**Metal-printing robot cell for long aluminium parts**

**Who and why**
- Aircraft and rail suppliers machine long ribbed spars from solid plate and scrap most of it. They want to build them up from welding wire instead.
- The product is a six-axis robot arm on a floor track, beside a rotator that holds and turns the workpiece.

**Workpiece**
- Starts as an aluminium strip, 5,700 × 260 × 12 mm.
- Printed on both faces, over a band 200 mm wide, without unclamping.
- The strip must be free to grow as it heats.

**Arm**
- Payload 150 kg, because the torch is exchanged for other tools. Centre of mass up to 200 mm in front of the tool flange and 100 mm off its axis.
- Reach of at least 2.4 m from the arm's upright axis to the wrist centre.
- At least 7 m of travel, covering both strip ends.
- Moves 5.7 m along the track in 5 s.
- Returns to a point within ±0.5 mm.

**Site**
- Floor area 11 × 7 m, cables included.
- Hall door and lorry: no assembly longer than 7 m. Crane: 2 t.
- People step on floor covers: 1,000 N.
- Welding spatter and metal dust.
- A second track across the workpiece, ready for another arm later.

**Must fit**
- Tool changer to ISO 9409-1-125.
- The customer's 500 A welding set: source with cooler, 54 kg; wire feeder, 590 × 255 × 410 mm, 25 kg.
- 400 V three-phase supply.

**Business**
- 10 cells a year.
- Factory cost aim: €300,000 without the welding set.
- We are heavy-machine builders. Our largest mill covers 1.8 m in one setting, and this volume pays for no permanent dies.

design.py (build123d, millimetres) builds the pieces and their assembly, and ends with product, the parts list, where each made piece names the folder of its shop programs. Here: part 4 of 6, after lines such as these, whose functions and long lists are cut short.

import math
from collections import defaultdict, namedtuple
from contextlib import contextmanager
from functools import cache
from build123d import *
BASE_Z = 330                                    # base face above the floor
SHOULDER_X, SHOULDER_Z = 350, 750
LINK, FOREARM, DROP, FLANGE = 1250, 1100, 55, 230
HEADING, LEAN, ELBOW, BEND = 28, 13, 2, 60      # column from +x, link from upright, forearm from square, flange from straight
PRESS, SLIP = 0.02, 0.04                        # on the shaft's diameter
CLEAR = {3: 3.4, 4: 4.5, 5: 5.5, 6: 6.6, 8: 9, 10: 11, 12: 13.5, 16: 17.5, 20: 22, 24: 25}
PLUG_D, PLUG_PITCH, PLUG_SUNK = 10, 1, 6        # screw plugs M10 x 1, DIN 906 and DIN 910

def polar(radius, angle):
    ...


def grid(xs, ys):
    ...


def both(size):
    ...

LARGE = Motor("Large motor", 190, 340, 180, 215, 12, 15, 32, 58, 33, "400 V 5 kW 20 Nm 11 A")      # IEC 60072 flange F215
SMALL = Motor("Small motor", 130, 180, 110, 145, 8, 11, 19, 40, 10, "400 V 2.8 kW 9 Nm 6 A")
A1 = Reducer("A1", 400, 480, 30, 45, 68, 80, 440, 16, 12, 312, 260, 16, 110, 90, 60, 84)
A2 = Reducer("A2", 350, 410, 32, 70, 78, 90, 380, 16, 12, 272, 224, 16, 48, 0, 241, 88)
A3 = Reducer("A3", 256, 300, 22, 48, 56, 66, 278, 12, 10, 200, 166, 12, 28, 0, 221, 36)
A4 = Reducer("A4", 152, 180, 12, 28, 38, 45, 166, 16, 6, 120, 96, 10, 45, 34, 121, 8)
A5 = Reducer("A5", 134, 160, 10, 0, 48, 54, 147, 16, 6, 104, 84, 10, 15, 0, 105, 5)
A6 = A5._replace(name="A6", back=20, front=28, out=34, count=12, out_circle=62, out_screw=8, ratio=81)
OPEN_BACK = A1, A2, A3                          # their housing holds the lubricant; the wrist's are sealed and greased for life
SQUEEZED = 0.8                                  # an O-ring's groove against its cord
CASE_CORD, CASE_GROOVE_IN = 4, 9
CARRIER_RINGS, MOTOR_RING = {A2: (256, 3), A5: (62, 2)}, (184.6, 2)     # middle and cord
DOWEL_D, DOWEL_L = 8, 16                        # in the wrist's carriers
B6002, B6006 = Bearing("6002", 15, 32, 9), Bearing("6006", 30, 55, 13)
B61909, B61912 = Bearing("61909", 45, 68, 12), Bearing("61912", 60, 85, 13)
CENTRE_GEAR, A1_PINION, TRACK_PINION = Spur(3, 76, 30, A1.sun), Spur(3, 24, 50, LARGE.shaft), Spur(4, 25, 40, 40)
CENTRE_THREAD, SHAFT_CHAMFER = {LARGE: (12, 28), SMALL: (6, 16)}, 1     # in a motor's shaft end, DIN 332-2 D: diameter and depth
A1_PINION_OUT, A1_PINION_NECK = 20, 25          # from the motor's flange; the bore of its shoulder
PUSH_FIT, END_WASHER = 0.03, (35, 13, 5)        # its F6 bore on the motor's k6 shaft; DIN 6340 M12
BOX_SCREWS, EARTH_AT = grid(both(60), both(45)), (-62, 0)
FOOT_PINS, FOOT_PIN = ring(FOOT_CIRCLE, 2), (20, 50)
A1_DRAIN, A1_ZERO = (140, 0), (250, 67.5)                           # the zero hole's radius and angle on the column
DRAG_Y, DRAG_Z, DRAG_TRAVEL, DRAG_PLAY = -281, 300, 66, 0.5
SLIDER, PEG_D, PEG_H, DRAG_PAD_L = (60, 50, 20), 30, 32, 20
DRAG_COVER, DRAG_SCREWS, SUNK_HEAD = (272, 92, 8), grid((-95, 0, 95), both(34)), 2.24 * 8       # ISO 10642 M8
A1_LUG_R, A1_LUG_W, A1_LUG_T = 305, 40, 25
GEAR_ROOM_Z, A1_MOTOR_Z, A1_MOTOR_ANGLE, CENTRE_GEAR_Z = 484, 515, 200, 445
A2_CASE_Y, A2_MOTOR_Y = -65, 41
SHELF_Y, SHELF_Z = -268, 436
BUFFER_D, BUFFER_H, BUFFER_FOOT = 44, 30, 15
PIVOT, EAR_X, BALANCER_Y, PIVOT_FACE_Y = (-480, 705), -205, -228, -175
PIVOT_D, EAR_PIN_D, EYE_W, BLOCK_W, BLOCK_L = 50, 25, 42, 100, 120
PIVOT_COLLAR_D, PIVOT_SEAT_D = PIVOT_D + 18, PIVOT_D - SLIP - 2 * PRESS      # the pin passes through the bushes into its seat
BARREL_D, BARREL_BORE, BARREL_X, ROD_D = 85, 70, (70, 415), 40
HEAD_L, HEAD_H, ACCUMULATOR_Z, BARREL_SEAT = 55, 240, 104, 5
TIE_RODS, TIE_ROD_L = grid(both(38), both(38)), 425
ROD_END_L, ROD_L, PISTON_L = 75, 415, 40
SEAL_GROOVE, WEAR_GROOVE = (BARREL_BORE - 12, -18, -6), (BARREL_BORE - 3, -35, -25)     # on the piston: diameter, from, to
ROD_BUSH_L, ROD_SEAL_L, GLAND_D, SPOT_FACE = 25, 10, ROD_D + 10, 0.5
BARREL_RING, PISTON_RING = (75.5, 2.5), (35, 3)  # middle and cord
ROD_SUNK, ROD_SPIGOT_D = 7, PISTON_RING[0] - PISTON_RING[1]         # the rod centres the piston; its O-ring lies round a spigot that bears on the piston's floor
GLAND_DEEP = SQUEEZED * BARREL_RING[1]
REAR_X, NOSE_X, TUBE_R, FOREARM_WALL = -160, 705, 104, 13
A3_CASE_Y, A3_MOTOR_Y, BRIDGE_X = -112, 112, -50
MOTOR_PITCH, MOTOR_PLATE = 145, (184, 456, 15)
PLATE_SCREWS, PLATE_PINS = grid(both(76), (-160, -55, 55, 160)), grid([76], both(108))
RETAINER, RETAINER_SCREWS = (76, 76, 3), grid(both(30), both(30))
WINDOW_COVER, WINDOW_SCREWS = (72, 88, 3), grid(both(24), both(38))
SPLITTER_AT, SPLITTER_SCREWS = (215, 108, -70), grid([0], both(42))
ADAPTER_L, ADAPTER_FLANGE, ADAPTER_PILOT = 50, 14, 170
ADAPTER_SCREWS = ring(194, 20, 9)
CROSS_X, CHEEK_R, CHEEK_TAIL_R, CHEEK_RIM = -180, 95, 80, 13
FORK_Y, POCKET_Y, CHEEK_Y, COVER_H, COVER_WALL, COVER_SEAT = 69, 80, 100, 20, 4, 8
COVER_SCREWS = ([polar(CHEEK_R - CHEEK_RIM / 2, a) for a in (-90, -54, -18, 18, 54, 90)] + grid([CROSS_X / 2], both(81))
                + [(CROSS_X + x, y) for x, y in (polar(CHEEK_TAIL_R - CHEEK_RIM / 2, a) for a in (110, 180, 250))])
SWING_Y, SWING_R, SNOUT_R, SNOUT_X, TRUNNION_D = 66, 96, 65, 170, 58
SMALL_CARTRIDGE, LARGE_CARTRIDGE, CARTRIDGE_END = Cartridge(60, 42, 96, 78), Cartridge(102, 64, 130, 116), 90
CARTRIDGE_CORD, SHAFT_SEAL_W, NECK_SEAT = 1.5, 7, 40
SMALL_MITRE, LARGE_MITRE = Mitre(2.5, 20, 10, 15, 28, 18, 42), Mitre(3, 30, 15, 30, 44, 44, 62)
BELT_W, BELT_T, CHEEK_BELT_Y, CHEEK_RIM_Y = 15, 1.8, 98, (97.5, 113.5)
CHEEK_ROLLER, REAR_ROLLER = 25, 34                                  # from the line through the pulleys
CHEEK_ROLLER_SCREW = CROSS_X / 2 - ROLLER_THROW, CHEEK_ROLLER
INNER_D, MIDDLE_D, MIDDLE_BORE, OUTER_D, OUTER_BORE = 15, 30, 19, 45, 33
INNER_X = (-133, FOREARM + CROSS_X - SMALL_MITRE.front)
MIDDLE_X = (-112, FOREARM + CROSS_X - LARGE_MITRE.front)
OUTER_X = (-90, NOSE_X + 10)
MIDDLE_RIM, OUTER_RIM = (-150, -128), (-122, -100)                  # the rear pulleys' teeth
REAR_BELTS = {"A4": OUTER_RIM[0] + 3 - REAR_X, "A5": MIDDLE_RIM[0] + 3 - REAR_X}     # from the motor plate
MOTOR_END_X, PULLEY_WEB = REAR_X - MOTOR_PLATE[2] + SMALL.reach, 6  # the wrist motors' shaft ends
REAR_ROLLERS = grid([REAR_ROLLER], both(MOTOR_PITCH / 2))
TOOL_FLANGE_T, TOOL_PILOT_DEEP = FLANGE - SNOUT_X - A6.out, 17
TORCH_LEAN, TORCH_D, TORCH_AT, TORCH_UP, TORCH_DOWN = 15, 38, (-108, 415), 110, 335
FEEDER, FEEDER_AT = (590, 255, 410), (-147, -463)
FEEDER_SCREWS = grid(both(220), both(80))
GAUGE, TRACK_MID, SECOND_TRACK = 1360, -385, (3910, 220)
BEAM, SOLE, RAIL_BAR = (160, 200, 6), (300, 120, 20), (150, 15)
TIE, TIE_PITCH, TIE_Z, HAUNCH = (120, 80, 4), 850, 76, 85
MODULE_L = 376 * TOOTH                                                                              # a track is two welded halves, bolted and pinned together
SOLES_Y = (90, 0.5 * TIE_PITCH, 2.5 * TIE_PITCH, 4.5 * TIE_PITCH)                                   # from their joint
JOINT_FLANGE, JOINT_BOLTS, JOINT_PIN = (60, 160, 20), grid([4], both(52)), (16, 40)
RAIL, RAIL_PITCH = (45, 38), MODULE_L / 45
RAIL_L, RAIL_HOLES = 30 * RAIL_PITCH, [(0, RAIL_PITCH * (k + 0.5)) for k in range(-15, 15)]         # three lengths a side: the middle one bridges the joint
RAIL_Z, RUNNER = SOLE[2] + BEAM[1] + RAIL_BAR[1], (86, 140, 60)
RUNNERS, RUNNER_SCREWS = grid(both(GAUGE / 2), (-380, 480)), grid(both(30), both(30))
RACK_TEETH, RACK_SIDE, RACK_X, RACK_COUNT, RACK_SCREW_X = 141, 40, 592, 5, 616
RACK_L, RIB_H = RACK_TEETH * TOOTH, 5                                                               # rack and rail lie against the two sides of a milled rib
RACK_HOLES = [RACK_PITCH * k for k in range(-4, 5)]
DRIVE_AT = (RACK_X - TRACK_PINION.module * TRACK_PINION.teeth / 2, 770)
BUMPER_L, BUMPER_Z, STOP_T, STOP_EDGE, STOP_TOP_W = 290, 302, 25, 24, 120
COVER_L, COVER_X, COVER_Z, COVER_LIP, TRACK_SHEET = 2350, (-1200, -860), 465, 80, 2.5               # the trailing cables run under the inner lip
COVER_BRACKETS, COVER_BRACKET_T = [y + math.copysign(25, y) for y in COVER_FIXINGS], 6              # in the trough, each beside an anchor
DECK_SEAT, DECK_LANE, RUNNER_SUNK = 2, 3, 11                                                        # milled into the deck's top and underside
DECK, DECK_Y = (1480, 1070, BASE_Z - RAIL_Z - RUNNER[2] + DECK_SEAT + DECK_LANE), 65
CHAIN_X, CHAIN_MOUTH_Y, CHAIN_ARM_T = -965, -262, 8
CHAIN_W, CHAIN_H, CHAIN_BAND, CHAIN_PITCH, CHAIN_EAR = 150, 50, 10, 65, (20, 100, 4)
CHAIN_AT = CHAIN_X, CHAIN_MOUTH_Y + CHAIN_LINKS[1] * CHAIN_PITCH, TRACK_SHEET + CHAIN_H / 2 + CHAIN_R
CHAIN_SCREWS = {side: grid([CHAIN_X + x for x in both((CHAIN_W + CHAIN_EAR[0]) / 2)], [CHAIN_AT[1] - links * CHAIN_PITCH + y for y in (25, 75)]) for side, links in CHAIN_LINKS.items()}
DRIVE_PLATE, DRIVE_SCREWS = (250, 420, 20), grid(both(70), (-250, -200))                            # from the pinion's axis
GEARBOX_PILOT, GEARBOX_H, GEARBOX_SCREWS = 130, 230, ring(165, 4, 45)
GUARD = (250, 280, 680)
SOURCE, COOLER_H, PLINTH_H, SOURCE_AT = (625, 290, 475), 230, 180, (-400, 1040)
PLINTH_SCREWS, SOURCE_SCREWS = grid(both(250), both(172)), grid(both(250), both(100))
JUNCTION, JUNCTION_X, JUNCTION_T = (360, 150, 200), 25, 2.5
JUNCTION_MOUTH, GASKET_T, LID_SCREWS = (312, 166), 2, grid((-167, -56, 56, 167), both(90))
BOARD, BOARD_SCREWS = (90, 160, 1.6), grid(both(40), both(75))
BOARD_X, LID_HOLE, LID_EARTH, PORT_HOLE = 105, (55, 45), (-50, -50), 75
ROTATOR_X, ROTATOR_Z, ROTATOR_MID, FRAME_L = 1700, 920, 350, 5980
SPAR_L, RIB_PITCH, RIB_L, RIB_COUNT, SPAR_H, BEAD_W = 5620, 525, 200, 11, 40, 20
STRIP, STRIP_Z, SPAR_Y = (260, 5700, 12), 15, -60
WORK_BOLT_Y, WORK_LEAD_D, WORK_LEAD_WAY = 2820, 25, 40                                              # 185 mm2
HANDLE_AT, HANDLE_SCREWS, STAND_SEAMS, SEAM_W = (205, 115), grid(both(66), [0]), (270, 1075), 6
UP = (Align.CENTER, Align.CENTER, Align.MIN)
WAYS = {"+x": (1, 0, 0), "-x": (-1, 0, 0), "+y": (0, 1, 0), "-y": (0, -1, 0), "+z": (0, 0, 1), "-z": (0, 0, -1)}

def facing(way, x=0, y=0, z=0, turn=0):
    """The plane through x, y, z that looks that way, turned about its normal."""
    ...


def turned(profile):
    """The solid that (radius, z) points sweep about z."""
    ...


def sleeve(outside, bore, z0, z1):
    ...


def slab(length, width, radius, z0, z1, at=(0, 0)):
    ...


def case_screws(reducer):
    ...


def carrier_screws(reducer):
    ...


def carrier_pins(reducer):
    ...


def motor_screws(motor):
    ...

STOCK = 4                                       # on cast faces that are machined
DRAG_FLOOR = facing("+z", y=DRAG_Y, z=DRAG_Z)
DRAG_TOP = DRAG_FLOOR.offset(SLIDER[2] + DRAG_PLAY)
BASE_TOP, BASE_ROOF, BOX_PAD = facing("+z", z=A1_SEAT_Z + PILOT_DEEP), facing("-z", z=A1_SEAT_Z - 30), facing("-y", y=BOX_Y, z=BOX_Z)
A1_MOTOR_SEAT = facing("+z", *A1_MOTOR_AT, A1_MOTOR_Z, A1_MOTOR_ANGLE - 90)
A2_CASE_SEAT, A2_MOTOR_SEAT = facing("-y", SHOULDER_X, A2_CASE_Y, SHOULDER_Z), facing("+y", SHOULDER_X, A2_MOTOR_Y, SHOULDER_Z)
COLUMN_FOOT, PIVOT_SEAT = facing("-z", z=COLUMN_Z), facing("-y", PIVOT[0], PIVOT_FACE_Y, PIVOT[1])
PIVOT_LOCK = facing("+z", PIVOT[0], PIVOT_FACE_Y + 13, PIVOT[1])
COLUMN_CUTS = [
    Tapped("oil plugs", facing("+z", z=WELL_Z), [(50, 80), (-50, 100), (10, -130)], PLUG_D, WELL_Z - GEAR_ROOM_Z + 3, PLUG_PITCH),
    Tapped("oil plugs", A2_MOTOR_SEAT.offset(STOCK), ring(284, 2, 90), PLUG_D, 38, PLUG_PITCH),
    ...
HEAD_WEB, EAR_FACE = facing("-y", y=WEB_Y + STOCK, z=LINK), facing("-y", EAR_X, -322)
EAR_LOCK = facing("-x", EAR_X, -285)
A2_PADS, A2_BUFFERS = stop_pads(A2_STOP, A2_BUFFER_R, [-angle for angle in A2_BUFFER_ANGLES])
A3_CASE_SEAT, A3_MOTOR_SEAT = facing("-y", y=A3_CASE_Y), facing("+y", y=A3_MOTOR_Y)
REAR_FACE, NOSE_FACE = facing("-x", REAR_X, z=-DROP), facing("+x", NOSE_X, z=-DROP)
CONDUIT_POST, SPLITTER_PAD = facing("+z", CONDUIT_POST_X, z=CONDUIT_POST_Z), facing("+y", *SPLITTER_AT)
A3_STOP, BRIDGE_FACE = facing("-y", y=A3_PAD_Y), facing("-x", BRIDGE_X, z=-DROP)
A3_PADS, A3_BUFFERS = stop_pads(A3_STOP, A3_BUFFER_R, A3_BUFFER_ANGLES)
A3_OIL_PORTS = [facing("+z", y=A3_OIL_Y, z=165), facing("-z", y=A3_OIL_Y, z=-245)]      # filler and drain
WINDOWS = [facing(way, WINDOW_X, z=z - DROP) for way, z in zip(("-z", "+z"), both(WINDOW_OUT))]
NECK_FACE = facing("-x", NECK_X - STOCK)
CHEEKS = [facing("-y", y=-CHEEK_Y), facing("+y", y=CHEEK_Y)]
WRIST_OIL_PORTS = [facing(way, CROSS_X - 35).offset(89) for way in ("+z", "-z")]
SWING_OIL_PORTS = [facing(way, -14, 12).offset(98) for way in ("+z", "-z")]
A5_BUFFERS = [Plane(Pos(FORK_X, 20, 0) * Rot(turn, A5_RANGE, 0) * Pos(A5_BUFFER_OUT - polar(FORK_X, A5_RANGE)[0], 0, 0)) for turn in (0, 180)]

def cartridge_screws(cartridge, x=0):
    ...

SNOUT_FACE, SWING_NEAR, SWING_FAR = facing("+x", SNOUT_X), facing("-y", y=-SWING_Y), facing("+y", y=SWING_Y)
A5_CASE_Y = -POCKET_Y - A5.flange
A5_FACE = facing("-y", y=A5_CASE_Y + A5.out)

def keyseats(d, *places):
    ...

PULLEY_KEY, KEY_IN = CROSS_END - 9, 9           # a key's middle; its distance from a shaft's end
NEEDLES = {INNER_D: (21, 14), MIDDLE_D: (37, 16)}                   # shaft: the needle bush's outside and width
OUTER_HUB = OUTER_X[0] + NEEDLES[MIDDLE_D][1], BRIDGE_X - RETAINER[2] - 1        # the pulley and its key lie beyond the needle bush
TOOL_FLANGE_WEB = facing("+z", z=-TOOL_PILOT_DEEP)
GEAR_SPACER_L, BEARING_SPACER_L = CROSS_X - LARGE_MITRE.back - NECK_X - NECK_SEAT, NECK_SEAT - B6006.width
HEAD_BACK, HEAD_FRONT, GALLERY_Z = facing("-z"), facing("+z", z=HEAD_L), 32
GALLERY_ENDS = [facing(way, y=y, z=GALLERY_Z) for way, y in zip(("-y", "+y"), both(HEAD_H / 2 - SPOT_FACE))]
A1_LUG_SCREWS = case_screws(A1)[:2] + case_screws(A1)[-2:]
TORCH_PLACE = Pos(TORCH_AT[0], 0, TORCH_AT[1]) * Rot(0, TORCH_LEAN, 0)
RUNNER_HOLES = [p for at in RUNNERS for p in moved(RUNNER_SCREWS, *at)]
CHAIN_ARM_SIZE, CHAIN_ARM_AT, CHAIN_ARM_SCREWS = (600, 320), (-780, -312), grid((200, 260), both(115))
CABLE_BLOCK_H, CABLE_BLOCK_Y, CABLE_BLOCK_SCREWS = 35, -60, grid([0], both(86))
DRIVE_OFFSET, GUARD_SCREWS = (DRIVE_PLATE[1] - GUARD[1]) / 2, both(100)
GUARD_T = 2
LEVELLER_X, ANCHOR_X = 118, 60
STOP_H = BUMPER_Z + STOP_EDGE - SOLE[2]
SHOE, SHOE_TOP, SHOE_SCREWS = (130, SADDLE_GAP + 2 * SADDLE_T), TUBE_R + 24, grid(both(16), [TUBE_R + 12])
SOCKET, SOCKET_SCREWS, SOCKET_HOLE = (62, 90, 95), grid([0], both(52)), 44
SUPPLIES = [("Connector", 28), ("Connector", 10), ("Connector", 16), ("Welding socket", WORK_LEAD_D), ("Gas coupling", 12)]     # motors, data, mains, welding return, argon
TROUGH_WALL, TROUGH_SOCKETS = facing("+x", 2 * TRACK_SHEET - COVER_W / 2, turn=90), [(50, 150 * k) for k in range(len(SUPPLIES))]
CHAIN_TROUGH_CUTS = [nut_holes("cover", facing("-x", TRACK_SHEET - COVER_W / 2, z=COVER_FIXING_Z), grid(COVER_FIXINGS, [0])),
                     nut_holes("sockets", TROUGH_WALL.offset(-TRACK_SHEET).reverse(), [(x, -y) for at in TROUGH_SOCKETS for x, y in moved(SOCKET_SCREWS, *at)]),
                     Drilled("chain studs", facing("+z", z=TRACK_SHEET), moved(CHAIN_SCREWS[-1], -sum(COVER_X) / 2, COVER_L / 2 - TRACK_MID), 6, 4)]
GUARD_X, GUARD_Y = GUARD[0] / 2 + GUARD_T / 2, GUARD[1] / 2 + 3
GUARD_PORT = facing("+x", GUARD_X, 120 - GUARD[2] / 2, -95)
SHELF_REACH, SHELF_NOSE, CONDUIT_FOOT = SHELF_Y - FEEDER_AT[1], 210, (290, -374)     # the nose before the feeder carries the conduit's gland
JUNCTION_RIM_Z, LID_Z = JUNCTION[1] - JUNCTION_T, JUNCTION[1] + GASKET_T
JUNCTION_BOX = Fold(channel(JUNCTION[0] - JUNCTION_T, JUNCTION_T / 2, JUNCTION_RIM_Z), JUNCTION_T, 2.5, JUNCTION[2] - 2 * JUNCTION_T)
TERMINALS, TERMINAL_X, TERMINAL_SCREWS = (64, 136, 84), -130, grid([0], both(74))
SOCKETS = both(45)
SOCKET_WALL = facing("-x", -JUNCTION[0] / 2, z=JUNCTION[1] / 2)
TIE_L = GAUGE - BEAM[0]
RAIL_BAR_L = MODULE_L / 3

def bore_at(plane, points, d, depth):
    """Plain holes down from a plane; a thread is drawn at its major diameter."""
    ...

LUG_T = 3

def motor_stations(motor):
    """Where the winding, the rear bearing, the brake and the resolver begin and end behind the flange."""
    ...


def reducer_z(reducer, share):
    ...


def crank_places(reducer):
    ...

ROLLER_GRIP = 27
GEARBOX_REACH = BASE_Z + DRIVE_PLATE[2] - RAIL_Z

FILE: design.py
@cache
def make_torch():
    """Handle, neck, gas nozzle and the wire's end."""
    return turned([(0, -TORCH_UP), (15, -TORCH_UP), (TORCH_D / 2, 20 - TORCH_UP), (TORCH_D / 2, 110), (11, 130), (11, TORCH_DOWN - 95), (14, TORCH_DOWN - 90),
                   (14, TORCH_DOWN - 35), (10, TORCH_DOWN - 12), (0.6, TORCH_DOWN - 12), (0.6, TORCH_DOWN), (0, TORCH_DOWN)])


def welding_case(length, width, height):
    """A sheet case between two raised end frames."""
    with BuildPart() as case:
        for x, long, less in ((0, length - 10, 6), *[(x, 36, 0) for x in both(length / 2 - 18)]):
            with BuildSketch(Plane.YZ.offset(x)) as outline:
                Rectangle(width - 2 * less, height - 3 * less, align=(Align.CENTER, Align.MIN))
                fillet(outline.vertices().group_by(Axis.Y)[-1], 22 - less)
            extrude(amount=long / 2, both=True)
    return case.part


FEEDER_OUTLET, FEEDER_INLET = (FEEDER[0] / 2 + 45, -60, 105), (-FEEDER[0] / 2 - 15, -20, 310)


@cache
def make_wire_feeder():
    length, width, height = FEEDER
    with BuildPart() as feeder:
        add(welding_case(*FEEDER))
        add(facing("-y", y=6 - width / 2, z=height / 2 - 16) * slab(length - 90, height - 60, 10, 0, 4))
        add(facing("+x", *FEEDER_OUTLET) * sleeve(48, 0, -55, 0))
        add(facing("-x", *FEEDER_INLET) * sleeve(56, 0, -25, 0))
        bore_at(facing("-z"), FEEDER_SCREWS, 8, 16)
    return feeder.part


@cache
def make_feeder_latch():
    return slab(26, 46, 4, 0, 7) + slab(34, 14, 3, 0, 10, (0, 16))


@cache
def make_feeder_panel():
    """The remote panel on its swivel."""
    with BuildPart() as panel:
        add(sleeve(120, 0, 0, 50))
        add(slab(270, 150, 16, 50, 92))
        add(slab(210, 110, 6, 89, 92), mode=Mode.SUBTRACT)
    return panel.part


@cache
def make_source_case(height, feet):
    with BuildPart() as case:
        add(welding_case(SOURCE[0], SOURCE[1], height))
        with Locations(facing("+y", y=SOURCE[1] / 2 - 6, z=height / 2 - 10)), GridLocations(30, 0, 12, 1):
            Box(10, height / 2, 6, mode=Mode.SUBTRACT)
        if feet:
            bore_at(facing("-z"), SOURCE_SCREWS, 8, 16)
    return case.part


BAND_W = 20


@cache
def make_hose_band():
    """A worm-drive band round the forearm and the saddle's shoe; its worm is left out."""
    with BuildPart() as band:
        with BuildSketch(Plane.YZ):
            for more, mode in ((1.2, Mode.ADD), (0, Mode.SUBTRACT)):
                r, corner = TUBE_R + 0.1 + more, Vector(SHOE[1] / 2 + more / 2, SHOE_TOP + more)
                x, z = polar(r, math.degrees(math.atan2(corner.Y, corner.X) - math.acos(r / corner.length)))
                with BuildLine():
                    Polyline((x, z), corner, (-corner.X, corner.Y), (-x, z))
                    ThreePointArc((-x, z), (0, -r), (x, z))
                make_face(mode=mode)
        extrude(amount=BAND_W / 2, both=True)
    return band.part


@cache
def make_flanged_case(length, width, height, screw, pitch):
    """A plug housing, terminal strip or splitter, with a screw through each of two ears along y."""
    with BuildPart() as case:
        add(slab(length, width, 6, 0, height))
        fillet(case.edges().group_by(Axis.Z)[-1], 3)
        add(slab(length, pitch + 16, 6, 0, 5))
        bore_at(Plane.XY.offset(5), grid([0], both(pitch / 2)), CLEAR[screw], 5)
    return case.part


@cache
def make_board_spacer():
    return turned([(0, -5), (1.5, -5), (1.5, 0), (2.8, 0), (2.8, 10), (1.5, 10), (1.5, 3), (0, 3)])


@cache
def make_hood_handle():
    with BuildPart() as handle:
        with BuildSketch(Plane.XZ):
            RectangleRounded(154, 90, 30)
            RectangleRounded(110, 62, 18, mode=Mode.SUBTRACT)
            split(bisect_by=Plane.XZ, keep=Keep.BOTTOM)
        extrude(amount=13, both=True)
        fillet(handle.edges().filter_by(lambda edge: abs(edge.center().Y) > 12 and edge.center().Z > 1), 4)
        bore_at(facing("-z"), HANDLE_SCREWS, 8, 13)
    return handle.part


@cache
def make_type_plate():
    with BuildPart() as blank:
        add(slab(60, 36, 3, 0, 1))
        with Locations(*grid(both(25), both(13))):
            Cylinder(2.5, 2, align=UP)
    return blank.part


@cache
def make_eye_bolt():
    with BuildPart() as bolt:
        add(turned([(0, -27), (8, -27), (8, 0), (17.5, 0), (17.5, 6), (11, 13), (0, 13)]))
        with Locations((0, 0, 34)):
            Torus(24.5, 7, rotation=(0, 90, 0))
    return bolt.part


@cache
def make_spar():
    """The workpiece: a wall and its ribs, printed on a strip."""
    with BuildPart() as spar:
        Box(*STRIP, align=UP)
        with BuildSketch(Plane.XY.offset(STRIP[2])):
            with Locations((0, SPAR_Y / 2)):
                SlotOverall(SPAR_L, BEAD_W, rotation=90)
            with Locations((0, SPAR_Y)), GridLocations(0, RIB_PITCH, 1, RIB_COUNT):
                SlotOverall(RIB_L, BEAD_W)
        extrude(amount=SPAR_H)
        fillet(spar.edges().group_by(Axis.Z)[-1], 6)
        bore_at(Plane.XY.offset(STRIP[2]), [(0, WORK_BOLT_Y)], CLEAR[12], STRIP[2])
    return spar.part


# ================================================================ places, bodies and the order of assembly
BASE_AT = Pos(0, 0, BASE_Z)
COLUMN_AT = BASE_AT * Rot(0, 0, HEADING)
LINK_AT = COLUMN_AT * Pos(SHOULDER_X, 0, SHOULDER_Z) * Rot(0, LEAN, 0)
FOREARM_AT = LINK_AT * Pos(0, 0, LINK) * Rot(0, ELBOW, 0)
WRIST_AT = FOREARM_AT * Pos(FOREARM, 0, -DROP)
SWING_AT = WRIST_AT * Rot(0, BEND, 0)
TOOL_AT = SWING_AT * Pos(FLANGE, 0, 0) * Rot(0, 90, 0)
ROTATOR_AT = Pos(ROTATOR_X, ROTATOR_MID, ROTATOR_Z)
FLIP = Rot(180, 0, 0)
PLACES, BODIES, JOINS, BENCHES, MOTORS, UNITS = defaultdict(list), defaultdict(list), [], [[]], {}, {}


def on(frame, plane, height=0):
    return frame * plane.location * Pos(0, 0, height)


def spread(place, points):
    return [place * Pos(*p) for p in points]


def spot(place, *point):
    return [round(v, 3) for v in (place * Pos(*point or (0, 0, 0))).position]


def toward(place, way="+z"):
    return [round(v, 6) for v in (place * Pos(*WAYS.get(way, way))).position - place.position]


def copy(piece, body, place):
    PLACES[piece].append(place)
    BODIES[body].append(f"{piece}-{len(PLACES[piece])}")
    return BODIES[body][-1]


def step(names, place, travel, way="+z"):
    """travel: how far it comes along that way of its place, or its moves from the place outward."""
    moves = {"path": [toward(place, move) for move in travel]} if isinstance(travel, list) else {"from": toward(place, way), "travel": travel}
    BENCHES[-1].append({"put": names, **(moves if any("put" in s for s in BENCHES[-1]) else {})})


def fit(piece, body, places, travel=100, way="+z", **joins):
    """One step for one or more copies; returns the first."""
    places = places if isinstance(places, list) else [places]
    names = [copy(piece, body, place) for place in places]
    step(names, places[0], travel, way)
    for how, others in joins.items():
        JOINS.extend([name, other, how] for name in names for other in ([others] if isinstance(others, str) else others))
    return names[0]


def screws(d, length, body, place, points, sunk=2):
    for at in spread(place, points):
        fit(f"Screw M{d}x{length}", body, at, length + sunk)


def dowels(d, length, body, seat, place, points):
    """Pressed half into the seat, on whose face the place lies."""
    fit(f"Dowel {d}x{length}", body, spread(place * Pos(0, 0, -length / 2), points), length, press=seat)


def fit_diamond_pin(d, length, body, seat, place, at, locator=(0, 0), through=False):
    """It is relieved toward the pilot or round pin at locator. through: it is driven through the seat, relieved end first."""
    middle = place * Pos(*at) * Rot(0, 0, math.degrees(math.atan2(at[1] - locator[1], at[0] - locator[0]))) * Rot(180 * through, 0, 0)
    fit(f"Diamond pin {d}x{length}", body, middle * Pos(0, 0, -length / 2), length, "-z" if through else "+z", press=seat)


def locating_pins(d, length, body, seat, place, points, through=False):
    """A round pin and a diamond pin."""
    dowels(d, length, body, seat, place, points[:1])
    fit_diamond_pin(d, length, body, seat, place, points[1], points[0], through)


def fit_sunk_plugs(body, frame, ports):
    for port in ports:
        fit("Sunk plug", body, on(frame, port, -PLUG_SUNK), 50)


def fit_buffers(body, frame, seats):
    for seat in seats:
        fit("Stop buffer", body, on(frame, seat), 20)
        screws(10, 35, body, on(frame, seat, BUFFER_FOOT), [(0, 0)], BUFFER_H - BUFFER_FOOT)


@contextmanager
def bench(name, place, travel, way="+z"):
    """What is built aside, and then comes in as one."""
    BENCHES.append([])
    yield
    steps = BENCHES.pop()
    BENCHES[-1].append({"group": name, "steps": steps})
    step(["@" + name], place, travel, way)


def fit_bearing(bearing, inner, outer, place, travel, way="+z"):
    """inner and outer: the body and the piece that each ring is pressed into."""
    rings = [copy(f"Bearing {bearing.name} {side}", body, place) for side, (body, _) in (("inner", inner), ("outer", outer))]
    step(rings, place, travel, way)
    JOINS.extend([name, seat, "press"] for name, (_, seat) in zip(rings, (inner, outer)))


def fit_motor(axis, motor, body, place, turn=0, travel=80):
    front, _, wall, *_ = motor_stations(motor)
    MOTORS[axis] = motor, body, place
    rotor = copy(f"{motor.name} rotor", f"{axis} rotor", place * Rot(0, 0, turn))
    parts = [copy(f"{motor.name} {part}", body, place) for part in ("housing", "stator", "brake", "resolver")]
    if motor is LARGE:
        parts.append(copy("Motor O-ring", body, place * Pos(0, 0, -SQUEEZED * MOTOR_RING[1] / 2)))
    step(parts + [copy(f"{motor.name} bearing", body, place * Pos(0, 0, z)) for z in (front, wall - 8)] + [rotor], place, travel, "-z")
    return rotor


def screw_motor(axis):
    motor, body, place = MOTORS[axis]
    screws(motor.screw, 30 if motor is LARGE else 25, body, place * FLIP * Pos(0, 0, motor.flange), motor_screws(motor))


def fit_reducer(axis, reducer, case, carrier, drive, travel):
    """case, carrier and drive: the body and the place of each."""
    def part(name, where, share=None, at=(0, 0)):
        return copy(f"{reducer.name} reducer {name}", where[0], where[1] * Pos(*at, reducer_z(reducer, share) if share else 0))

    UNITS[axis] = [copy(f"{axis} input gear", *drive), part("carrier", carrier)]
    rings = [copy(f"{reducer.name} case O-ring", case[0], case[1] * Pos(0, 0, CASE_GROOVE_IN - reducer.back))] if reducer in OPEN_BACK else []
    if reducer in CARRIER_RINGS:
        rings.append(copy(f"{reducer.name} carrier O-ring", carrier[0], carrier[1] * Pos(0, 0, reducer.out - SQUEEZED * CARRIER_RINGS[reducer][1] / 2)))
    step([part("case", case), part("seal", case, 0.9), *rings, *[part("bearing", case, share) for share in (0.19, 0.7)], *UNITS[axis],
          *[part("disc", carrier, share) for share in (0.38, 0.52)], *[part("crank", carrier, at=at) for at in crank_places(reducer)]], case[1], travel)


def fit_cartridge(name, piece, body, shaft_body, place, shaft_place):
    """A bevel gear on its shaft, in two bearings with a seal between them; returns the shaft."""
    large = piece.startswith("Large")
    size, kind, shaft_piece = (LARGE_CARTRIDGE, "Large", "A5 cross shaft") if large else (SMALL_CARTRIDGE, "Small", "A6 cross shaft")
    gear = LARGE_MITRE if large else SMALL_MITRE
    if piece != "Trunnion":
        fit(f"{kind} cartridge O-ring", body, place * Pos(0, 0, POCKET_Y - SQUEEZED * CARTRIDGE_CORD / 2), 100)
    with bench(name, place, 170):
        housing, shaft = fit(piece, body, place), f"{shaft_piece}-{len(PLACES[shaft_piece]) + 1}"
        if piece == "Trunnion":
            fit_bearing(B61912, (body, housing), ("wrist", "Wrist housing-1"), place * Pos(0, 0, FORK_Y), 50, "-z")
        fit_bearing(B6002, (shaft_body, shaft), (body, housing), place * Pos(0, 0, size.start), 20, "-z")
        with bench(f"{name} shaft", place, 80, "-z"):       # a tube through the housing's open end backs the inner ring
            fit(shaft_piece, shaft_body, shaft_place)
            fit_key(shaft_body, shaft_place, gear.bore, gear.front + KEY_IN)
            fit(f"{kind} mitre gear", shaft_body, shaft_place, 30, "-z", press=shaft)
        fit("Shaft seal 15", body, place * Pos(0, 0, CARTRIDGE_END - B6002.width - SHAFT_SEAL_W - 0.5), 50, press=housing)
        fit_bearing(B6002, (shaft_body, shaft), (body, housing), place * Pos(0, 0, CARTRIDGE_END - B6002.width), 40)
        fit_key(shaft_body, shaft_place, INNER_D, PULLEY_KEY)
    if piece == "Trunnion":
        JOINS.append([housing, "Swing body-1", "press"])
    else:
        screws(6, 20, body, place * Pos(0, 0, CARTRIDGE_END), cartridge_screws(size))
    return shaft


def lay_belt(piece, body, place):
    """Slack, over the flanged pulley first."""
    BENCHES[-1].append({"put": [copy(piece, body, place)], "in_place": "threaded"})


def fit_roller(stud, body, place, belt):
    step([copy(stud, body, place), copy("Tension roller", body, place * Pos(0, 0, belt - 1))], place, 40)     # it turns on its stud


def fit_key(body, shaft_place, d, z, travel=8):
    fit("Key", body, on(shaft_place, keyseats(d)[0].plane) * Pos(z, 0), travel)


def fit_sheet_nuts(body, sheet, place, points, thickness):
    """Pressed in from the back; place lies on the sheet's front."""
    fit("Sheet nut", body, spread(place * Pos(0, 0, -thickness), points), 6, "-z", press=sheet)


def screw_socket(piece, body, place):
    fit(piece, body, place, 20)
    screws(5, 12, body, place * Pos(0, 0, 5), SOCKET_SCREWS)


def fit_socket(piece, body, sheet, place, thickness):
    fit_sheet_nuts(body, sheet, place, SOCKET_SCREWS, thickness)
    screw_socket(piece, body, place)


CHAIN_SOCKETS = spread(on(Pos(sum(COVER_X) / 2, TRACK_MID - COVER_L / 2), TROUGH_WALL), TROUGH_SOCKETS)


def lay_track(x, y):
    middle, beams = Pos(x, TRACK_MID + y), {}
    sides = {side: middle * Pos(side * GAUGE / 2, 0) * Rot(0, 0, 90 - 90 * side) for side in (1, -1)}
    for side, line in sides.items():
        joint = on(line, facing("+y", (BEAM[0] + JOINT_FLANGE[0]) / 2, z=SOLE[2] + BEAM[1] / 2))
        for half in both(1):
            feet = [line * Pos((BEAM[0] - SOLE[0]) / 2 + 8, half * along) * Rot(0, 0, 180) for along in SOLES_Y]
            soles = [fit("Sole plate", "frame", place) for place in feet]
            fit("Track levelling screw", "frame", [place * Pos(LEVELLER_X, 0, SOLE[2]) for place in feet], 30)
            beam = beams[side, half * side] = fit("Track beam", "frame", line * Pos(0, half * MODULE_L / 2, SOLE[2] + BEAM[1] / 2), 300, weld=soles)
            for k in range(3):
                fit("Rail bar", "frame", line * Pos(0, half * RAIL_BAR_L * (k + 0.5), RAIL_Z - RAIL_BAR[1]), weld=beam)
            flange = fit("Joint flange", "frame", joint * Pos(0, 0, min(half, 0) * JOINT_FLANGE[2]), 20, "+x", weld=beam)
        dowels(*JOINT_PIN, "frame", flange, joint, [(0, 0)])
        screws(16, 60, "frame", joint * Pos(0, 0, JOINT_FLANGE[2]), JOINT_BOLTS)
        fit("Nut M16", "frame", spread(joint * FLIP * Pos(0, 0, JOINT_FLANGE[2]), JOINT_BOLTS), 25)
    for k in range(-5, 6):
        held = {side: beams[side, 1 if k > 0 else -1] for side in sides}
        tie = fit("Cross tie", "frame", middle * Pos(0, k * TIE_PITCH, TIE_Z) * Rot(0, 0, 90), 300, weld=list(held.values()))
        for side in sides:
            fit("Tie haunch", "frame", middle * Pos(side * TIE_L / 2, k * TIE_PITCH, TIE_Z + TIE[1] / 2) * Rot(0, 0, 90 + 90 * side), 200, weld=[tie, held[side]])
    for line in sides.values():
        for place in spread(line * Pos(0, 0, RAIL_Z), grid([0], (-RAIL_L, 0, RAIL_L))):
            fit("Rail", "frame", place)
            screws(12, 35, "frame", place * Pos(0, 0, RAIL[1] - 16), RAIL_HOLES)
    for k, place in enumerate(trough_places(x)):
        trough = fit_trough(place) if (x, k) != (0, 1) else fit_supply_trough(place)
        fit_sheet_nuts("frame", trough, on(place, CHAIN_TROUGH_CUTS[0].plane), CHAIN_TROUGH_CUTS[0].at, TRACK_SHEET)
    return beams


def trough_places(x):
    return [Pos(x + sum(COVER_X) / 2, TRACK_MID + COVER_L * (k - 1.5)) for k in range(4)]


def fit_trough(place):
    trough = fit("Chain trough", "frame", place, 500)
    fit("Cover bracket", "frame", [on(place, facing("-y", TROUGH_WALL.origin.X, y, TRACK_SHEET), -COVER_BRACKET_T / 2) for y in COVER_BRACKETS], 500, "+y", weld=trough)
    return trough


def fit_supply_trough(place):
    """The length that has the sockets, and the studs for the drag chain's fixed end."""
    with bench("supply trough", place, 500):
        trough = fit_trough(place)
        fit("Sheet stud", "frame", spread(Pos(), CHAIN_SCREWS[-1]), 20, "-z", press=trough)
        for (piece, _), socket in zip(SUPPLIES, CHAIN_SOCKETS):
            fit_socket(piece, "frame", trough, socket, TRACK_SHEET)
    return trough


def cover_troughs(x):
    for place in trough_places(x):
        fit("Track cover", "frame", place)
        screws(5, 10, "frame", on(place, CHAIN_TROUGH_CUTS[0].plane, TRACK_SHEET), CHAIN_TROUGH_CUTS[0].at)


PINION_AT = Pos(*DRIVE_AT, BASE_Z + DRIVE_PLATE[2]) * FLIP

def fit_carriage(beams):
    for k in range(RACK_COUNT):
        place = Pos(RACK_X, TRACK_MID + MODULE_L - RACK_L * (RACK_COUNT - k - 0.5), RAIL_Z)
        fit("Rack", "frame", place)
        screws(10, 50, "frame", place * Pos(RACK_SCREW_X - RACK_X, 0, RACK_SIDE), grid([0], RACK_HOLES))
    for y in sorted({y for _, y in RUNNERS}):
        fit("Runner block", "carriage", spread(Pos(0, y, RAIL_Z), grid(both(GAUGE / 2), [0])), MODULE_L + TRACK_MID - y + RUNNER[1], "+y")
    for (side, end), beam in beams.items():
        place = on(Pos(side * GAUGE / 2, TRACK_MID) * Rot(0, 0, 90 - 90 * end), facing("-y", y=MODULE_L + STOP_T, z=SOLE[2] + STOP_H / 2))
        fit("End stop", "frame", place, way="-z", weld=beam)
        fit("Track bumper", "frame", place * Pos(0, STOP_H / 2 - STOP_EDGE, STOP_T), STOP_T)
    deck = fit("Carriage deck", "carriage", BASE_AT * Pos(0, DECK_Y, DECK_SEAT - DECK[2]))
    screws(10, 40, "carriage", BASE_AT * Pos(0, 0, -RUNNER_SUNK), RUNNER_HOLES, RUNNER_SUNK)
    locating_pins(*FOOT_PIN, "carriage", deck, BASE_AT, FOOT_PINS)
    fit("Chain arm", "carriage", BASE_AT * Pos(*CHAIN_ARM_AT), [(0, 0, 15), (250, 0, 0), (0, 0, 100)])
    arm = BASE_AT * Pos(*CHAIN_ARM_AT, CHAIN_ARM_T)
    screws(12, 35, "carriage", arm, CHAIN_ARM_SCREWS)
    step([copy("Drag chain lower run", "frame", Pos(CHAIN_AT)), copy("Drag chain upper run", "carriage", Pos(CHAIN_AT))], BASE_AT, [(0, 0, 15), (0, MODULE_L + 400, 0)])
    fit("Nut M6", "frame", spread(Pos(0, 0, TRACK_SHEET + CHAIN_EAR[2]), CHAIN_SCREWS[-1]), 12)
    screws(6, 12, "carriage", BASE_AT * Pos(0, 0, CHAIN_ARM_T + CHAIN_EAR[2]), CHAIN_SCREWS[1])
    fit("Cable block", "carriage", arm * Pos(0, CABLE_BLOCK_Y))
    screws(6, 45, "carriage", arm * Pos(0, CABLE_BLOCK_Y, CABLE_BLOCK_H), CABLE_BLOCK_SCREWS)
    output = PINION_AT * Rot(0, 0, math.degrees((DRIVE_AT[1] - TRACK_MID) / (RACK_X - DRIVE_AT[0])))
    with bench("track drive", BASE_AT, 200):
        fit("Track drive plate", "carriage", BASE_AT * Pos(*DRIVE_AT) * Pos(0, -DRIVE_OFFSET))
        UNITS["Track"] = [copy("Gearbox input", "Track rotor", PINION_AT), copy("Gearbox output", "pinion", output)]
        step([copy("Gearbox case", "carriage", PINION_AT), *UNITS["Track"]], BASE_AT, 130)
        screws(10, 40, "carriage", PINION_AT * Pos(0, 0, DRIVE_PLATE[2]), GEARBOX_SCREWS)
        fit("Track pinion", "pinion", output * Pos(0, 0, GEARBOX_REACH - RACK_SIDE), 50, press="Gearbox output-1")
        fit_motor("Track", LARGE, "carriage", PINION_AT * Pos(0, 0, -GEARBOX_H))
        screw_motor("Track")
    screws(12, 50, "carriage", PINION_AT * FLIP, DRIVE_SCREWS)
    walls = [on(BASE_AT * Pos(*DRIVE_AT, GUARD[2] / 2) * Rot(0, 0, turn), facing("-y")) for turn in (0, 180)]
    with bench("motor guard", BASE_AT, GUARD[2]):
        roof = fit("Guard roof", "carriage", BASE_AT * Pos(*DRIVE_AT, GUARD[2]))
        for place in walls:
            wall = fit("Guard wall", "carriage", place, way="+x", weld=roof)
            fit("Guard grommet", "carriage", on(place, GUARD_PORT, -GUARD_T / 2), 20, snap=wall)
    for place in walls:
        screws(6, 12, "carriage", on(place, facing("+x", GUARD_X + GUARD_T / 2, (DRIVE_PLATE[2] - GUARD[2]) / 2)), grid([0], GUARD_SCREWS))


SHAFTS_AT = on(FOREARM_AT, facing("+x", z=-DROP, turn=180))
APEX_AT = on(WRIST_AT, facing("-x", CROSS_X, turn=180))
A5_SHAFT_AT = on(WRIST_AT, facing("-y", CROSS_X, turn=180 / LARGE_MITRE.teeth))
A6_SHAFTS_AT = [on(frame, facing(way, x, turn=turn)) for frame, way, x, turn in
                ((WRIST_AT, "+y", CROSS_X, 180 / SMALL_MITRE.teeth), (SWING_AT, "+y", 0, 180 / SMALL_MITRE.teeth), (SWING_AT, "+x", 0, 0))]


def build_wrist():
    housing = fit("Wrist housing", "wrist", WRIST_AT)
    fit_sunk_plugs("wrist", WRIST_AT, WRIST_OIL_PORTS)
    for seat in A5_BUFFERS:
        fit("Wrist buffer", "wrist", on(WRIST_AT, seat), 10)
    with bench("swing body", SWING_AT, 300, "+x"):
        swing = fit("Swing body", "swing", SWING_AT)
        fit_sunk_plugs("swing", SWING_AT, SWING_OIL_PORTS)
        locating_pins(DOWEL_D, DOWEL_L, "swing", swing, on(SWING_AT, A5_FACE), carrier_pins(A5))
        fit_cartridge("flange drive", "Small bearing cartridge", "swing", "A6 input", on(SWING_AT, facing("+x")), A6_SHAFTS_AT[2])
        seat = on(SWING_AT, SNOUT_FACE)
        fit_reducer("A6", A6, ("swing", seat), ("flange", TOOL_AT * Pos(0, 0, SNOUT_X - FLANGE)), ("A6 input", seat), 90)
        screws(6, 20, "swing", seat * Pos(0, 0, A6.flange), case_screws(A6))
        with bench("tool flange", TOOL_AT, 20):
            flange = fit("Tool flange", "flange", TOOL_AT)
            fit_diamond_pin(DOWEL_D, DOWEL_L, "flange", flange, TOOL_AT * Pos(0, 0, -TOOL_FLANGE_T), carrier_pins(A6)[0], through=True)
        screws(8, 20, "flange", on(TOOL_AT, TOOL_FLANGE_WEB), carrier_screws(A6))
    # A stepped ram bears on the trunnion and its bearing's outer ring; the anvil reaches the swing body through the A5 reducer's empty seat.
    trunnion = fit_cartridge("trunnion", "Trunnion", "swing", "A6 pivot shaft", on(SWING_AT, facing("+y")), A6_SHAFTS_AT[1])
    seat = facing("+y", y=A5_CASE_Y)
    fit_reducer("A5", A5, ("wrist", on(WRIST_AT, seat)), ("swing", on(SWING_AT, seat)), ("A5 input", on(WRIST_AT, seat)), [(0, 0, -80)])
    screws(6, 20, "wrist", on(WRIST_AT, seat) * FLIP, case_screws(A5))
    screws(10, 60, "swing", on(SWING_AT, seat, reducer_z(A5, 0.18)) * FLIP, carrier_screws(A5))
    fit_bearing(B6006, ("A5 shaft", "Middle shaft-1"), ("wrist", housing), on(WRIST_AT, NECK_FACE, -STOCK - NECK_SEAT), 60)
    spacer = fit("Bearing spacer", "wrist", on(WRIST_AT, NECK_FACE, -STOCK - BEARING_SPACER_L), 40, glue=housing)
    fit("Shaft seal 30", "wrist", on(WRIST_AT, NECK_FACE, -STOCK - SHAFT_SEAL_W - 1), 20, press=spacer)
    locating_pins(DOWEL_D, DOWEL_L, "wrist", housing, on(WRIST_AT, NECK_FACE, -STOCK), carrier_pins(A4))
    nose = on(FOREARM_AT, NOSE_FACE)
    with bench("wrist root", nose, 40, "-z"):
        fit("Wrist adapter", "forearm", nose)
        seat = nose * Pos(0, 0, ADAPTER_L)
        fit_reducer("A4", A4, ("forearm", seat), ("wrist", seat), ("A4 shaft", seat * Rot(0, 0, 180)), 80)
        screws(6, 20, "forearm", seat * Pos(0, 0, A4.flange), case_screws(A4))
    screws(10, 80, "wrist", seat * Pos(0, 0, reducer_z(A4, 0.18)) * FLIP, carrier_screws(A4))
    with bench("middle shaft", SHAFTS_AT, 220, "-z"):
        tube = fit("Middle shaft", "A5 shaft", SHAFTS_AT)
        fit("Steady bush", "A5 shaft", SHAFTS_AT * Pos(0, 0, sum(MIDDLE_X) / 2), 520, "-z", glue=tube)     # it lifts the inner shaft's whirling speed to 7,500 rpm
        for z, way in ((MIDDLE_X[0], "-z"), (MIDDLE_X[1] - NEEDLES[INNER_D][1], "+z")):
            fit("Needle bush 15", "A5 shaft", SHAFTS_AT * Pos(0, 0, z), 20, way, press=tube)
    fit("Gear spacer", "A5 shaft", APEX_AT * Pos(0, 0, LARGE_MITRE.back), [(0, 0, -70), (180, 0, 0)])
    for body, shaft, d, end, gear, clear in (("A5 shaft", tube, MIDDLE_D, MIDDLE_X[1], "Large", 28), ("A6 shaft", None, INNER_D, INNER_X[1], "Small", 30)):
        if not shaft:
            shaft = fit("Inner shaft", body, SHAFTS_AT, FOREARM, "-z")
            fit("Thrust washer", body, SHAFTS_AT * Pos(0, 0, MIDDLE_X[1] + 0.1), [(0, 0, 32), (-180, 0, 0)])
        fit_key(body, SHAFTS_AT, d, end - KEY_IN, [(0, 0, 5), (30, 0, 0), (0, 0, 120)])
        fit(f"{gear} mitre gear", body, APEX_AT, [(0, 0, -clear), (180, 0, 0)], press=shaft)
    near = fit_cartridge("bend drive", "Large bearing cartridge", "wrist", "A5 cross shaft", on(WRIST_AT, facing("-y", CROSS_X)), A5_SHAFT_AT)
    far = fit_cartridge("turn drive", "Small bearing cartridge", "wrist", "A6 cross shaft", on(WRIST_AT, facing("+y", CROSS_X)), A6_SHAFTS_AT[0])
    for body, shaft, place in (("A5 cross shaft", near, A5_SHAFT_AT), ("A5 input", UNITS["A5"][0], on(WRIST_AT, facing("-y"))),
                               ("A6 cross shaft", far, A6_SHAFTS_AT[0]), ("A6 pivot shaft", trunnion, A6_SHAFTS_AT[1])):
        fit("Flanged pulley" if "cross" in body else "Cheek pulley", body, place, 30, press=shaft)
    for cheek in CHEEKS:
        middle = on(WRIST_AT, cheek, -CHEEK_Y) * Pos(CROSS_X / 2, 0)
        lay_belt("Cheek belt", "wrist", middle * Pos(0, 0, CHEEK_BELT_Y))
        fit_roller("Cheek roller stud", "wrist", middle * Pos(0, CHEEK_ROLLER, POCKET_Y), CHEEK_BELT_Y - POCKET_Y)
        screws(6, 35, "wrist", on(WRIST_AT, cheek, POCKET_Y + ROLLER_GRIP - CHEEK_Y), [CHEEK_ROLLER_SCREW])
        cover = fit("Wrist cover", "wrist", on(WRIST_AT, cheek), 30)
        if cheek is CHEEKS[0]:
            fit("Type plate", "wrist", on(WRIST_AT, cheek, COVER_H) * Pos(CROSS_X / 2, 0), 10, glue=cover)
        screws(5, 16, "wrist", on(WRIST_AT, cheek, COVER_SEAT), COVER_SCREWS)
    with bench("outer shaft", SHAFTS_AT, 900, "-z"):
        tube = fit("Outer shaft", "A4 shaft", SHAFTS_AT, press=UNITS["A4"][0])
        fit("Needle bush 30", "A4 shaft", SHAFTS_AT * Pos(0, 0, OUTER_X[0]), 20, "-z", press=tube)
        fit_key("A4 shaft", SHAFTS_AT, OUTER_D, OUTER_X[1] - KEY_IN)


def build_forearm():
    housing = fit("Forearm", "forearm", FOREARM_AT)
    seat = on(FOREARM_AT, A3_CASE_SEAT)
    fit_reducer("A3", A3, ("forearm", seat), ("link", on(LINK_AT * Pos(0, 0, LINK), A3_CASE_SEAT)), ("A3 rotor", seat), 240)
    screws(10, 50, "forearm", seat * Pos(0, 0, A3.flange), case_screws(A3))
    fit_buffers("forearm", FOREARM_AT, A3_BUFFERS)
    fit_sunk_plugs("forearm", FOREARM_AT, A3_OIL_PORTS)
    fit_motor("A3", LARGE, "forearm", on(FOREARM_AT, A3_MOTOR_SEAT) * FLIP * Rot(0, 0, -90), 90)
    screw_motor("A3")
    fit_bearing(B61909, ("A4 shaft", "Outer shaft-1"), ("forearm", housing), SHAFTS_AT * Pos(0, 0, BRIDGE_X), 130, "-z")
    fit("Bearing retainer", "forearm", on(FOREARM_AT, BRIDGE_FACE), 130)
    screws(5, 16, "forearm", on(FOREARM_AT, BRIDGE_FACE, RETAINER[2]), RETAINER_SCREWS)
    with bench("wrist", SHAFTS_AT, 900):
        build_wrist()
    screws(6, 30, "forearm", on(FOREARM_AT, NOSE_FACE, ADAPTER_FLANGE), ADAPTER_SCREWS)
    fit("Thrust washer", "A6 shaft", SHAFTS_AT * Pos(0, 0, MIDDLE_X[0] - 2), 120, "-z")
    for axis, wheel, shaft, d, end in (("A4", "Outer pulley", "Outer", OUTER_D, OUTER_HUB[0]), ("A5", "Middle pulley", "Middle", MIDDLE_D, MIDDLE_X[0]), ("A6", "Coupling", "Inner", INNER_D, INNER_X[0])):
        fit_key(f"{axis} shaft", SHAFTS_AT, d, end + KEY_IN, [(0, 0, 5), (-120, 0, 0)])
        fit(wheel, f"{axis} shaft", SHAFTS_AT, 120, "-z", press=f"{shaft} shaft-1")
    rear = on(FOREARM_AT, REAR_FACE)
    belts = {axis: (SHAFTS_AT * Pos(0, y, REAR_X) * Rot(0, 0, 90), REAR_BELTS[axis]) for axis, y in zip(REAR_BELTS, both(MOTOR_PITCH / 2))}
    motors = {axis: on(FOREARM_AT, facing("+x", REAR_X - MOTOR_PLATE[2], z=z - DROP, turn=-90)) for axis, z in (("A4", MOTOR_PITCH), ("A5", -MOTOR_PITCH), ("A6", 0))}
    locating_pins(DOWEL_D, 20, "forearm", housing, rear, PLATE_PINS)
    with bench("wrist motors", rear, 80):
        fit("Wrist motor plate", "forearm", rear)
        for axis, (middle, high) in belts.items():
            fit_roller(f"{axis} roller stud", "forearm", middle * Pos(0, REAR_ROLLER), high)
        screws(6, 25, "forearm", rear * Pos(0, 0, MOTOR_PLATE[2]), REAR_ROLLERS)
        for axis, y in zip(belts, both(MOTOR_PITCH)):
            rotor = fit_motor(axis, SMALL, "forearm", motors[axis], -90)
            screw_motor(axis)
            fit("Motor pulley", f"{axis} rotor", SHAFTS_AT * Pos(0, y), 40, press=rotor)
            screws(CENTRE_THREAD[SMALL][0], 20, f"{axis} rotor", SHAFTS_AT * Pos(0, y, MOTOR_END_X + PULLEY_WEB), [(0, 0)], OUTER_RIM[1] - MOTOR_END_X)
    screws(8, 30, "forearm", rear * Pos(0, 0, MOTOR_PLATE[2]), PLATE_SCREWS)
    for middle, high in belts.values():     # through the A6 motor's opening, and onto the motor's pulley through its window
        lay_belt("Motor belt", "forearm", middle * Pos(0, 0, high))
    fit_motor("A6", SMALL, "forearm", motors["A6"], -90)
    screw_motor("A6")
    for window in WINDOWS:
        fit("Belt window cover", "forearm", on(FOREARM_AT, window), 20)
        screws(5, 12, "forearm", on(FOREARM_AT, window, WINDOW_COVER[2]), WINDOW_SCREWS)
    BODIES["A6 shaft"] += BODIES.pop("A6 rotor")
    fit("Harness splitter", "forearm", on(FOREARM_AT, SPLITTER_PAD))
    screws(6, 20, "forearm", on(FOREARM_AT, SPLITTER_PAD, 5), SPLITTER_SCREWS)


PIVOT_AT, EAR_AT = COLUMN_AT * Pos(PIVOT[0], BALANCER_Y, PIVOT[1]), LINK_AT * Pos(EAR_X, BALANCER_Y, 0)
BALANCER_SPAN = (PIVOT_AT.inverse() * EAR_AT).position
BALANCER_AT = PIVOT_AT * Rot(0, -math.degrees(math.atan2(BALANCER_SPAN.Z, BALANCER_SPAN.X)), 0)
PISTON_X = BALANCER_SPAN.length - ROD_END_L - ROD_L


def fit_balancer():
    along = on(BALANCER_AT, facing("+x"))
    head, rod = along * Pos(0, 0, BARREL_X[1] - BARREL_SEAT), along * Pos(0, 0, PISTON_X)
    with bench("counterbalance", BALANCER_AT, [(-130, 0, 0), (0, -200, 0)]):
        block = fit("Pivot block", "cylinder", BALANCER_AT)
        for way, y in zip(("-y", "+y"), both(BLOCK_W / 2)):
            fit("Pivot bush", "cylinder", on(BALANCER_AT, facing(way, y=y)), 40, press=block)
        fit("Balancer barrel", "cylinder", along)
        with bench("piston", along, 400):
            fit("Piston", "rod", rod)
            for piece, (_, z, _) in (("Piston seal", SEAL_GROOVE), ("Wear ring", WEAR_GROOVE)):
                band = copy(piece, "rod", rod * Pos(0, 0, z))
                BENCHES[-1].append({"put": [band], "in_place": "opened"})
            fit("Piston O-ring", "rod", rod * Pos(0, 0, SQUEEZED * PISTON_RING[1] / 2 - ROD_SUNK), 30)
            fit("Piston rod", "rod", rod, 30)
            screws(16, 50, "rod", rod * Pos(0, 0, -23) * FLIP, [(0, 0)])
        fit("Tie rod", "cylinder", spread(along * Pos(0, 0, BARREL_X[0] - 15 + TIE_ROD_L), TIE_RODS), 30)
        with bench("gland", head, 200):
            gland = fit("Balancer head", "cylinder", head)
            fit("Rod seal", "cylinder", head * Pos(0, 0, BARREL_SEAT + GLAND_DEEP + ROD_BUSH_L), 50, "-z", press=gland)
            fit("Rod bush", "cylinder", head * Pos(0, 0, BARREL_SEAT + GLAND_DEEP), 40, "-z", press=gland)      # on the oil's side, it closes the seal's groove
            fit("Rod wiper", "cylinder", head * Pos(0, 0, HEAD_L - 5), 30, press=gland)
            fit("Barrel O-ring", "cylinder", head * Pos(0, 0, BARREL_SEAT + GLAND_DEEP / 2), 30, "-z")
        fit("Nut M12", "cylinder", spread(head * Pos(0, 0, HEAD_L), TIE_RODS), 30)
        fit("Rod end", "rod", BALANCER_AT * Pos(BALANCER_SPAN.length, 0, 0) * Rot(0, 90, 0), 40)
        for place in spread(on(head, HEAD_BACK, -SPOT_FACE), grid([0], both(ACCUMULATOR_Z))):
            fit("Accumulator", "cylinder", place, 20)
        for piece, end in zip(("Filling valve", "Pressure gauge"), GALLERY_ENDS):
            fit(piece, "cylinder", on(head, end), 20)
    fit("Pivot pin", "column", on(COLUMN_AT, PIVOT_SEAT), 180, press="Column-1")
    fit("Ear pin", "link", on(LINK_AT, EAR_FACE), 160, press="Link arm-1")
    fit("Set screw", "column", on(COLUMN_AT, PIVOT_LOCK, PIVOT_SEAT_D / 2 + PRESS + 16), 60)
    fit("Set screw", "link", on(LINK_AT, EAR_LOCK, EAR_PIN_D / 2 + PRESS + 16), 60)


JUNCTION_AT = on(BASE_AT, BOX_PAD) * Pos(JUNCTION_X, 0)
EARTH_LUG_AT = on(BASE_AT, BOX_PAD, JUNCTION_T) * Pos(*EARTH_AT) * Rot(0, 0, 90)
LID_LUG_AT = JUNCTION_AT * Pos(*LID_EARTH, LID_Z) * FLIP
BOARD_AT = JUNCTION_AT * Pos(BOARD_X, 0, JUNCTION_T + 10)


def fit_junction_box():
    floor, sockets = JUNCTION_AT * Pos(0, 0, JUNCTION_T), spread(on(JUNCTION_AT, SOCKET_WALL), grid(SOCKETS, [0]))
    with bench("junction box", JUNCTION_AT, 100):
        box = fit("Junction box", "carriage", JUNCTION_AT)
        fit_sheet_nuts("carriage", box, floor * Pos(TERMINAL_X, 0), TERMINAL_SCREWS, JUNCTION_T)
        for place in sockets:
            fit_sheet_nuts("carriage", box, place, SOCKET_SCREWS, JUNCTION_T)
        walls = [fit("Junction wall", "carriage", on(JUNCTION_AT, facing(way, z=JUNCTION_RIM_Z / 2), JUNCTION_BOX.length / 2), 20, weld=box) for way in ("-y", "+y")]
        with bench("junction rim", JUNCTION_AT, 20):
            rim = fit("Junction rim", "carriage", JUNCTION_AT * Pos(0, 0, JUNCTION_RIM_Z), weld=[box, *walls])
            fit_sheet_nuts("carriage", rim, JUNCTION_AT * Pos(0, 0, JUNCTION[1]), LID_SCREWS, JUNCTION_T)
        for place in sockets:
            screw_socket("Connector", "carriage", place)
        fit("Port grommet", "carriage", on(BASE_AT, BOX_PAD), 20, "-z", snap=box)
    fit("Earth lug", "carriage", EARTH_LUG_AT, 200)
    screws(8, 16, "carriage", EARTH_LUG_AT * Pos(0, 0, LUG_T), [(0, 0)])
    screws(6, 12, "carriage", floor * Pos(-JUNCTION_X, 0), BOX_SCREWS)
    fit("Terminal strip", "carriage", floor * Pos(TERMINAL_X, 0), [(0, 0, 40), (20, 0, 0), (0, 0, 160)])
    screws(5, 12, "carriage", floor * Pos(TERMINAL_X, 0, 5), TERMINAL_SCREWS)
    fit("Board spacer", "carriage", spread(BOARD_AT * Pos(0, 0, -10), BOARD_SCREWS), 10)
    fit("Resolver board", "carriage", BOARD_AT, 200)
    screws(3, 6, "carriage", BOARD_AT * Pos(0, 0, BOARD[2]), BOARD_SCREWS)
    fit("Lid gasket", "carriage", JUNCTION_AT * Pos(0, 0, JUNCTION[1]), 20, glue=rim)
    with bench("junction lid", JUNCTION_AT, 100):
        lid = fit("Junction lid", "carriage", JUNCTION_AT * Pos(0, 0, LID_Z))
        fit("Lid grommet", "carriage", JUNCTION_AT * Pos(*LID_HOLE, LID_Z), 20, snap=lid)
        screws(8, 16, "carriage", JUNCTION_AT * Pos(0, 0, LID_Z + JUNCTION_T), [LID_EARTH])
        fit("Earth lug", "carriage", LID_LUG_AT, 20)
        fit("Nut M8", "carriage", LID_LUG_AT * Pos(0, 0, LUG_T), 20)
    screws(5, 12, "carriage", JUNCTION_AT * Pos(0, 0, LID_Z + JUNCTION_T), LID_SCREWS)


def build_arm():
    column = fit("Column", "column", COLUMN_AT)
    for plugs in COLUMN_CUTS[:2]:
        fit("Oil plug", "column", spread(on(COLUMN_AT, plugs.plane), plugs.at), 20)
    seat, input_at = on(COLUMN_AT, COLUMN_FOOT), COLUMN_AT * Rot(0, 0, A1_MOTOR_ANGLE)
    with bench("A1 gearing", seat, 120):
        fit_reducer("A1", A1, ("column", seat), ("carriage", on(BASE_AT, COLUMN_FOOT)), ("A1 input", on(input_at, COLUMN_FOOT)), 0)
        fit("Centre gear", "A1 input", input_at * Pos(0, 0, CENTRE_GEAR_Z), 40, press=UNITS["A1"][0])
        fit("Tube seal", "carriage", on(BASE_AT, COLUMN_FOOT, A1.out - 8), 20, press=UNITS["A1"][1])
        fit("Sunk plug", "carriage", on(BASE_AT, COLUMN_FOOT, A1.out) * Pos(*A1_DRAIN), 20)
    screws(12, 50, "column", seat * Pos(0, 0, A1.flange), case_screws(A1)[2:-2])
    fit("Stop lug", "column", seat * Pos(0, 0, A1.flange), 40)
    screws(12, 75, "column", seat * Pos(0, 0, A1.flange + A1_LUG_T), A1_LUG_SCREWS)
    with bench("base", BASE_AT, 60, "-z"):
        base = fit("Base", "carriage", BASE_AT)
        fit("Stop pad", "carriage", spread(on(BASE_AT, DRAG_FLOOR), grid(both(DRAG_TRAVEL + (SLIDER[0] + DRAG_PAD_L) / 2), [0])), 30, glue=base)
        fit("Stop slider", "stop slider", on(BASE_AT, DRAG_FLOOR), 30)
        fit("Stop cover", "carriage", on(BASE_AT, DRAG_TOP), 40)
        fit("Stop cover screw", "carriage", spread(on(BASE_AT, DRAG_TOP, DRAG_COVER[2]), DRAG_SCREWS), 27)
    screws(16, 55, "carriage", on(BASE_AT, BASE_ROOF), carrier_screws(A1))
    fit("Cable tube", "column", COLUMN_AT * Pos(0, 0, A1_MOTOR_Z), 240, press=column)
    place = on(COLUMN_AT, A1_MOTOR_SEAT) * FLIP
    with bench("A1 motor", COLUMN_AT, 400):
        fit_motor("A1", LARGE, "column", place, 180 / A1_PINION.teeth)
        pinion = place * Pos(0, 0, A1_PINION_OUT) * Rot(0, 0, 180 / A1_PINION.teeth)
        fit("A1 pinion", "A1 rotor", pinion, 50)
        fit("Pinion washer", "A1 rotor", pinion * Pos(0, 0, A1_PINION.width - END_WASHER[2]), 20)
        screws(CENTRE_THREAD[LARGE][0], 30, "A1 rotor", pinion * Pos(0, 0, A1_PINION.width), [(0, 0)])     # 40 N m with thread locker, the pinion held by its teeth
    screw_motor("A1")
    seat, carrier = on(COLUMN_AT, A2_CASE_SEAT), on(LINK_AT, facing("-y", y=A2_CASE_Y))
    with bench("link arm", seat, 120):
        fit("Link arm", "link", LINK_AT)
        fit_reducer("A2", A2, ("column", seat), ("link", carrier), ("A2 rotor", seat), [(0, 0, -30)])
        screws(16, 160, "link", carrier * Pos(0, 0, reducer_z(A2, 0.18)) * FLIP, carrier_screws(A2))
        fit_buffers("link", LINK_AT, A2_BUFFERS)
    screws(12, 130, "column", on(COLUMN_AT, A2_MOTOR_SEAT), case_screws(A2))
    fit_motor("A2", LARGE, "column", on(COLUMN_AT, A2_MOTOR_SEAT) * FLIP * Rot(0, 0, 90), -90, 240)
    screw_motor("A2")
    with bench("forearm", FOREARM_AT, 100, "+y"):
        build_forearm()
    screws(12, 45, "link", on(LINK_AT, HEAD_WEB), carrier_screws(A3))
    fit_balancer()


FEEDER_PLACE = COLUMN_AT * Pos(*FEEDER_AT, SHELF_Z)
CONDUIT_FOOT_AT = COLUMN_AT * Pos(*CONDUIT_FOOT, SHELF_Z) * Rot(0, 0, -90)
BRACKET_AT = on(FOREARM_AT, CONDUIT_POST) * Rot(0, 0, -90)
TORCH_FRAME = TOOL_AT * TORCH_PLACE
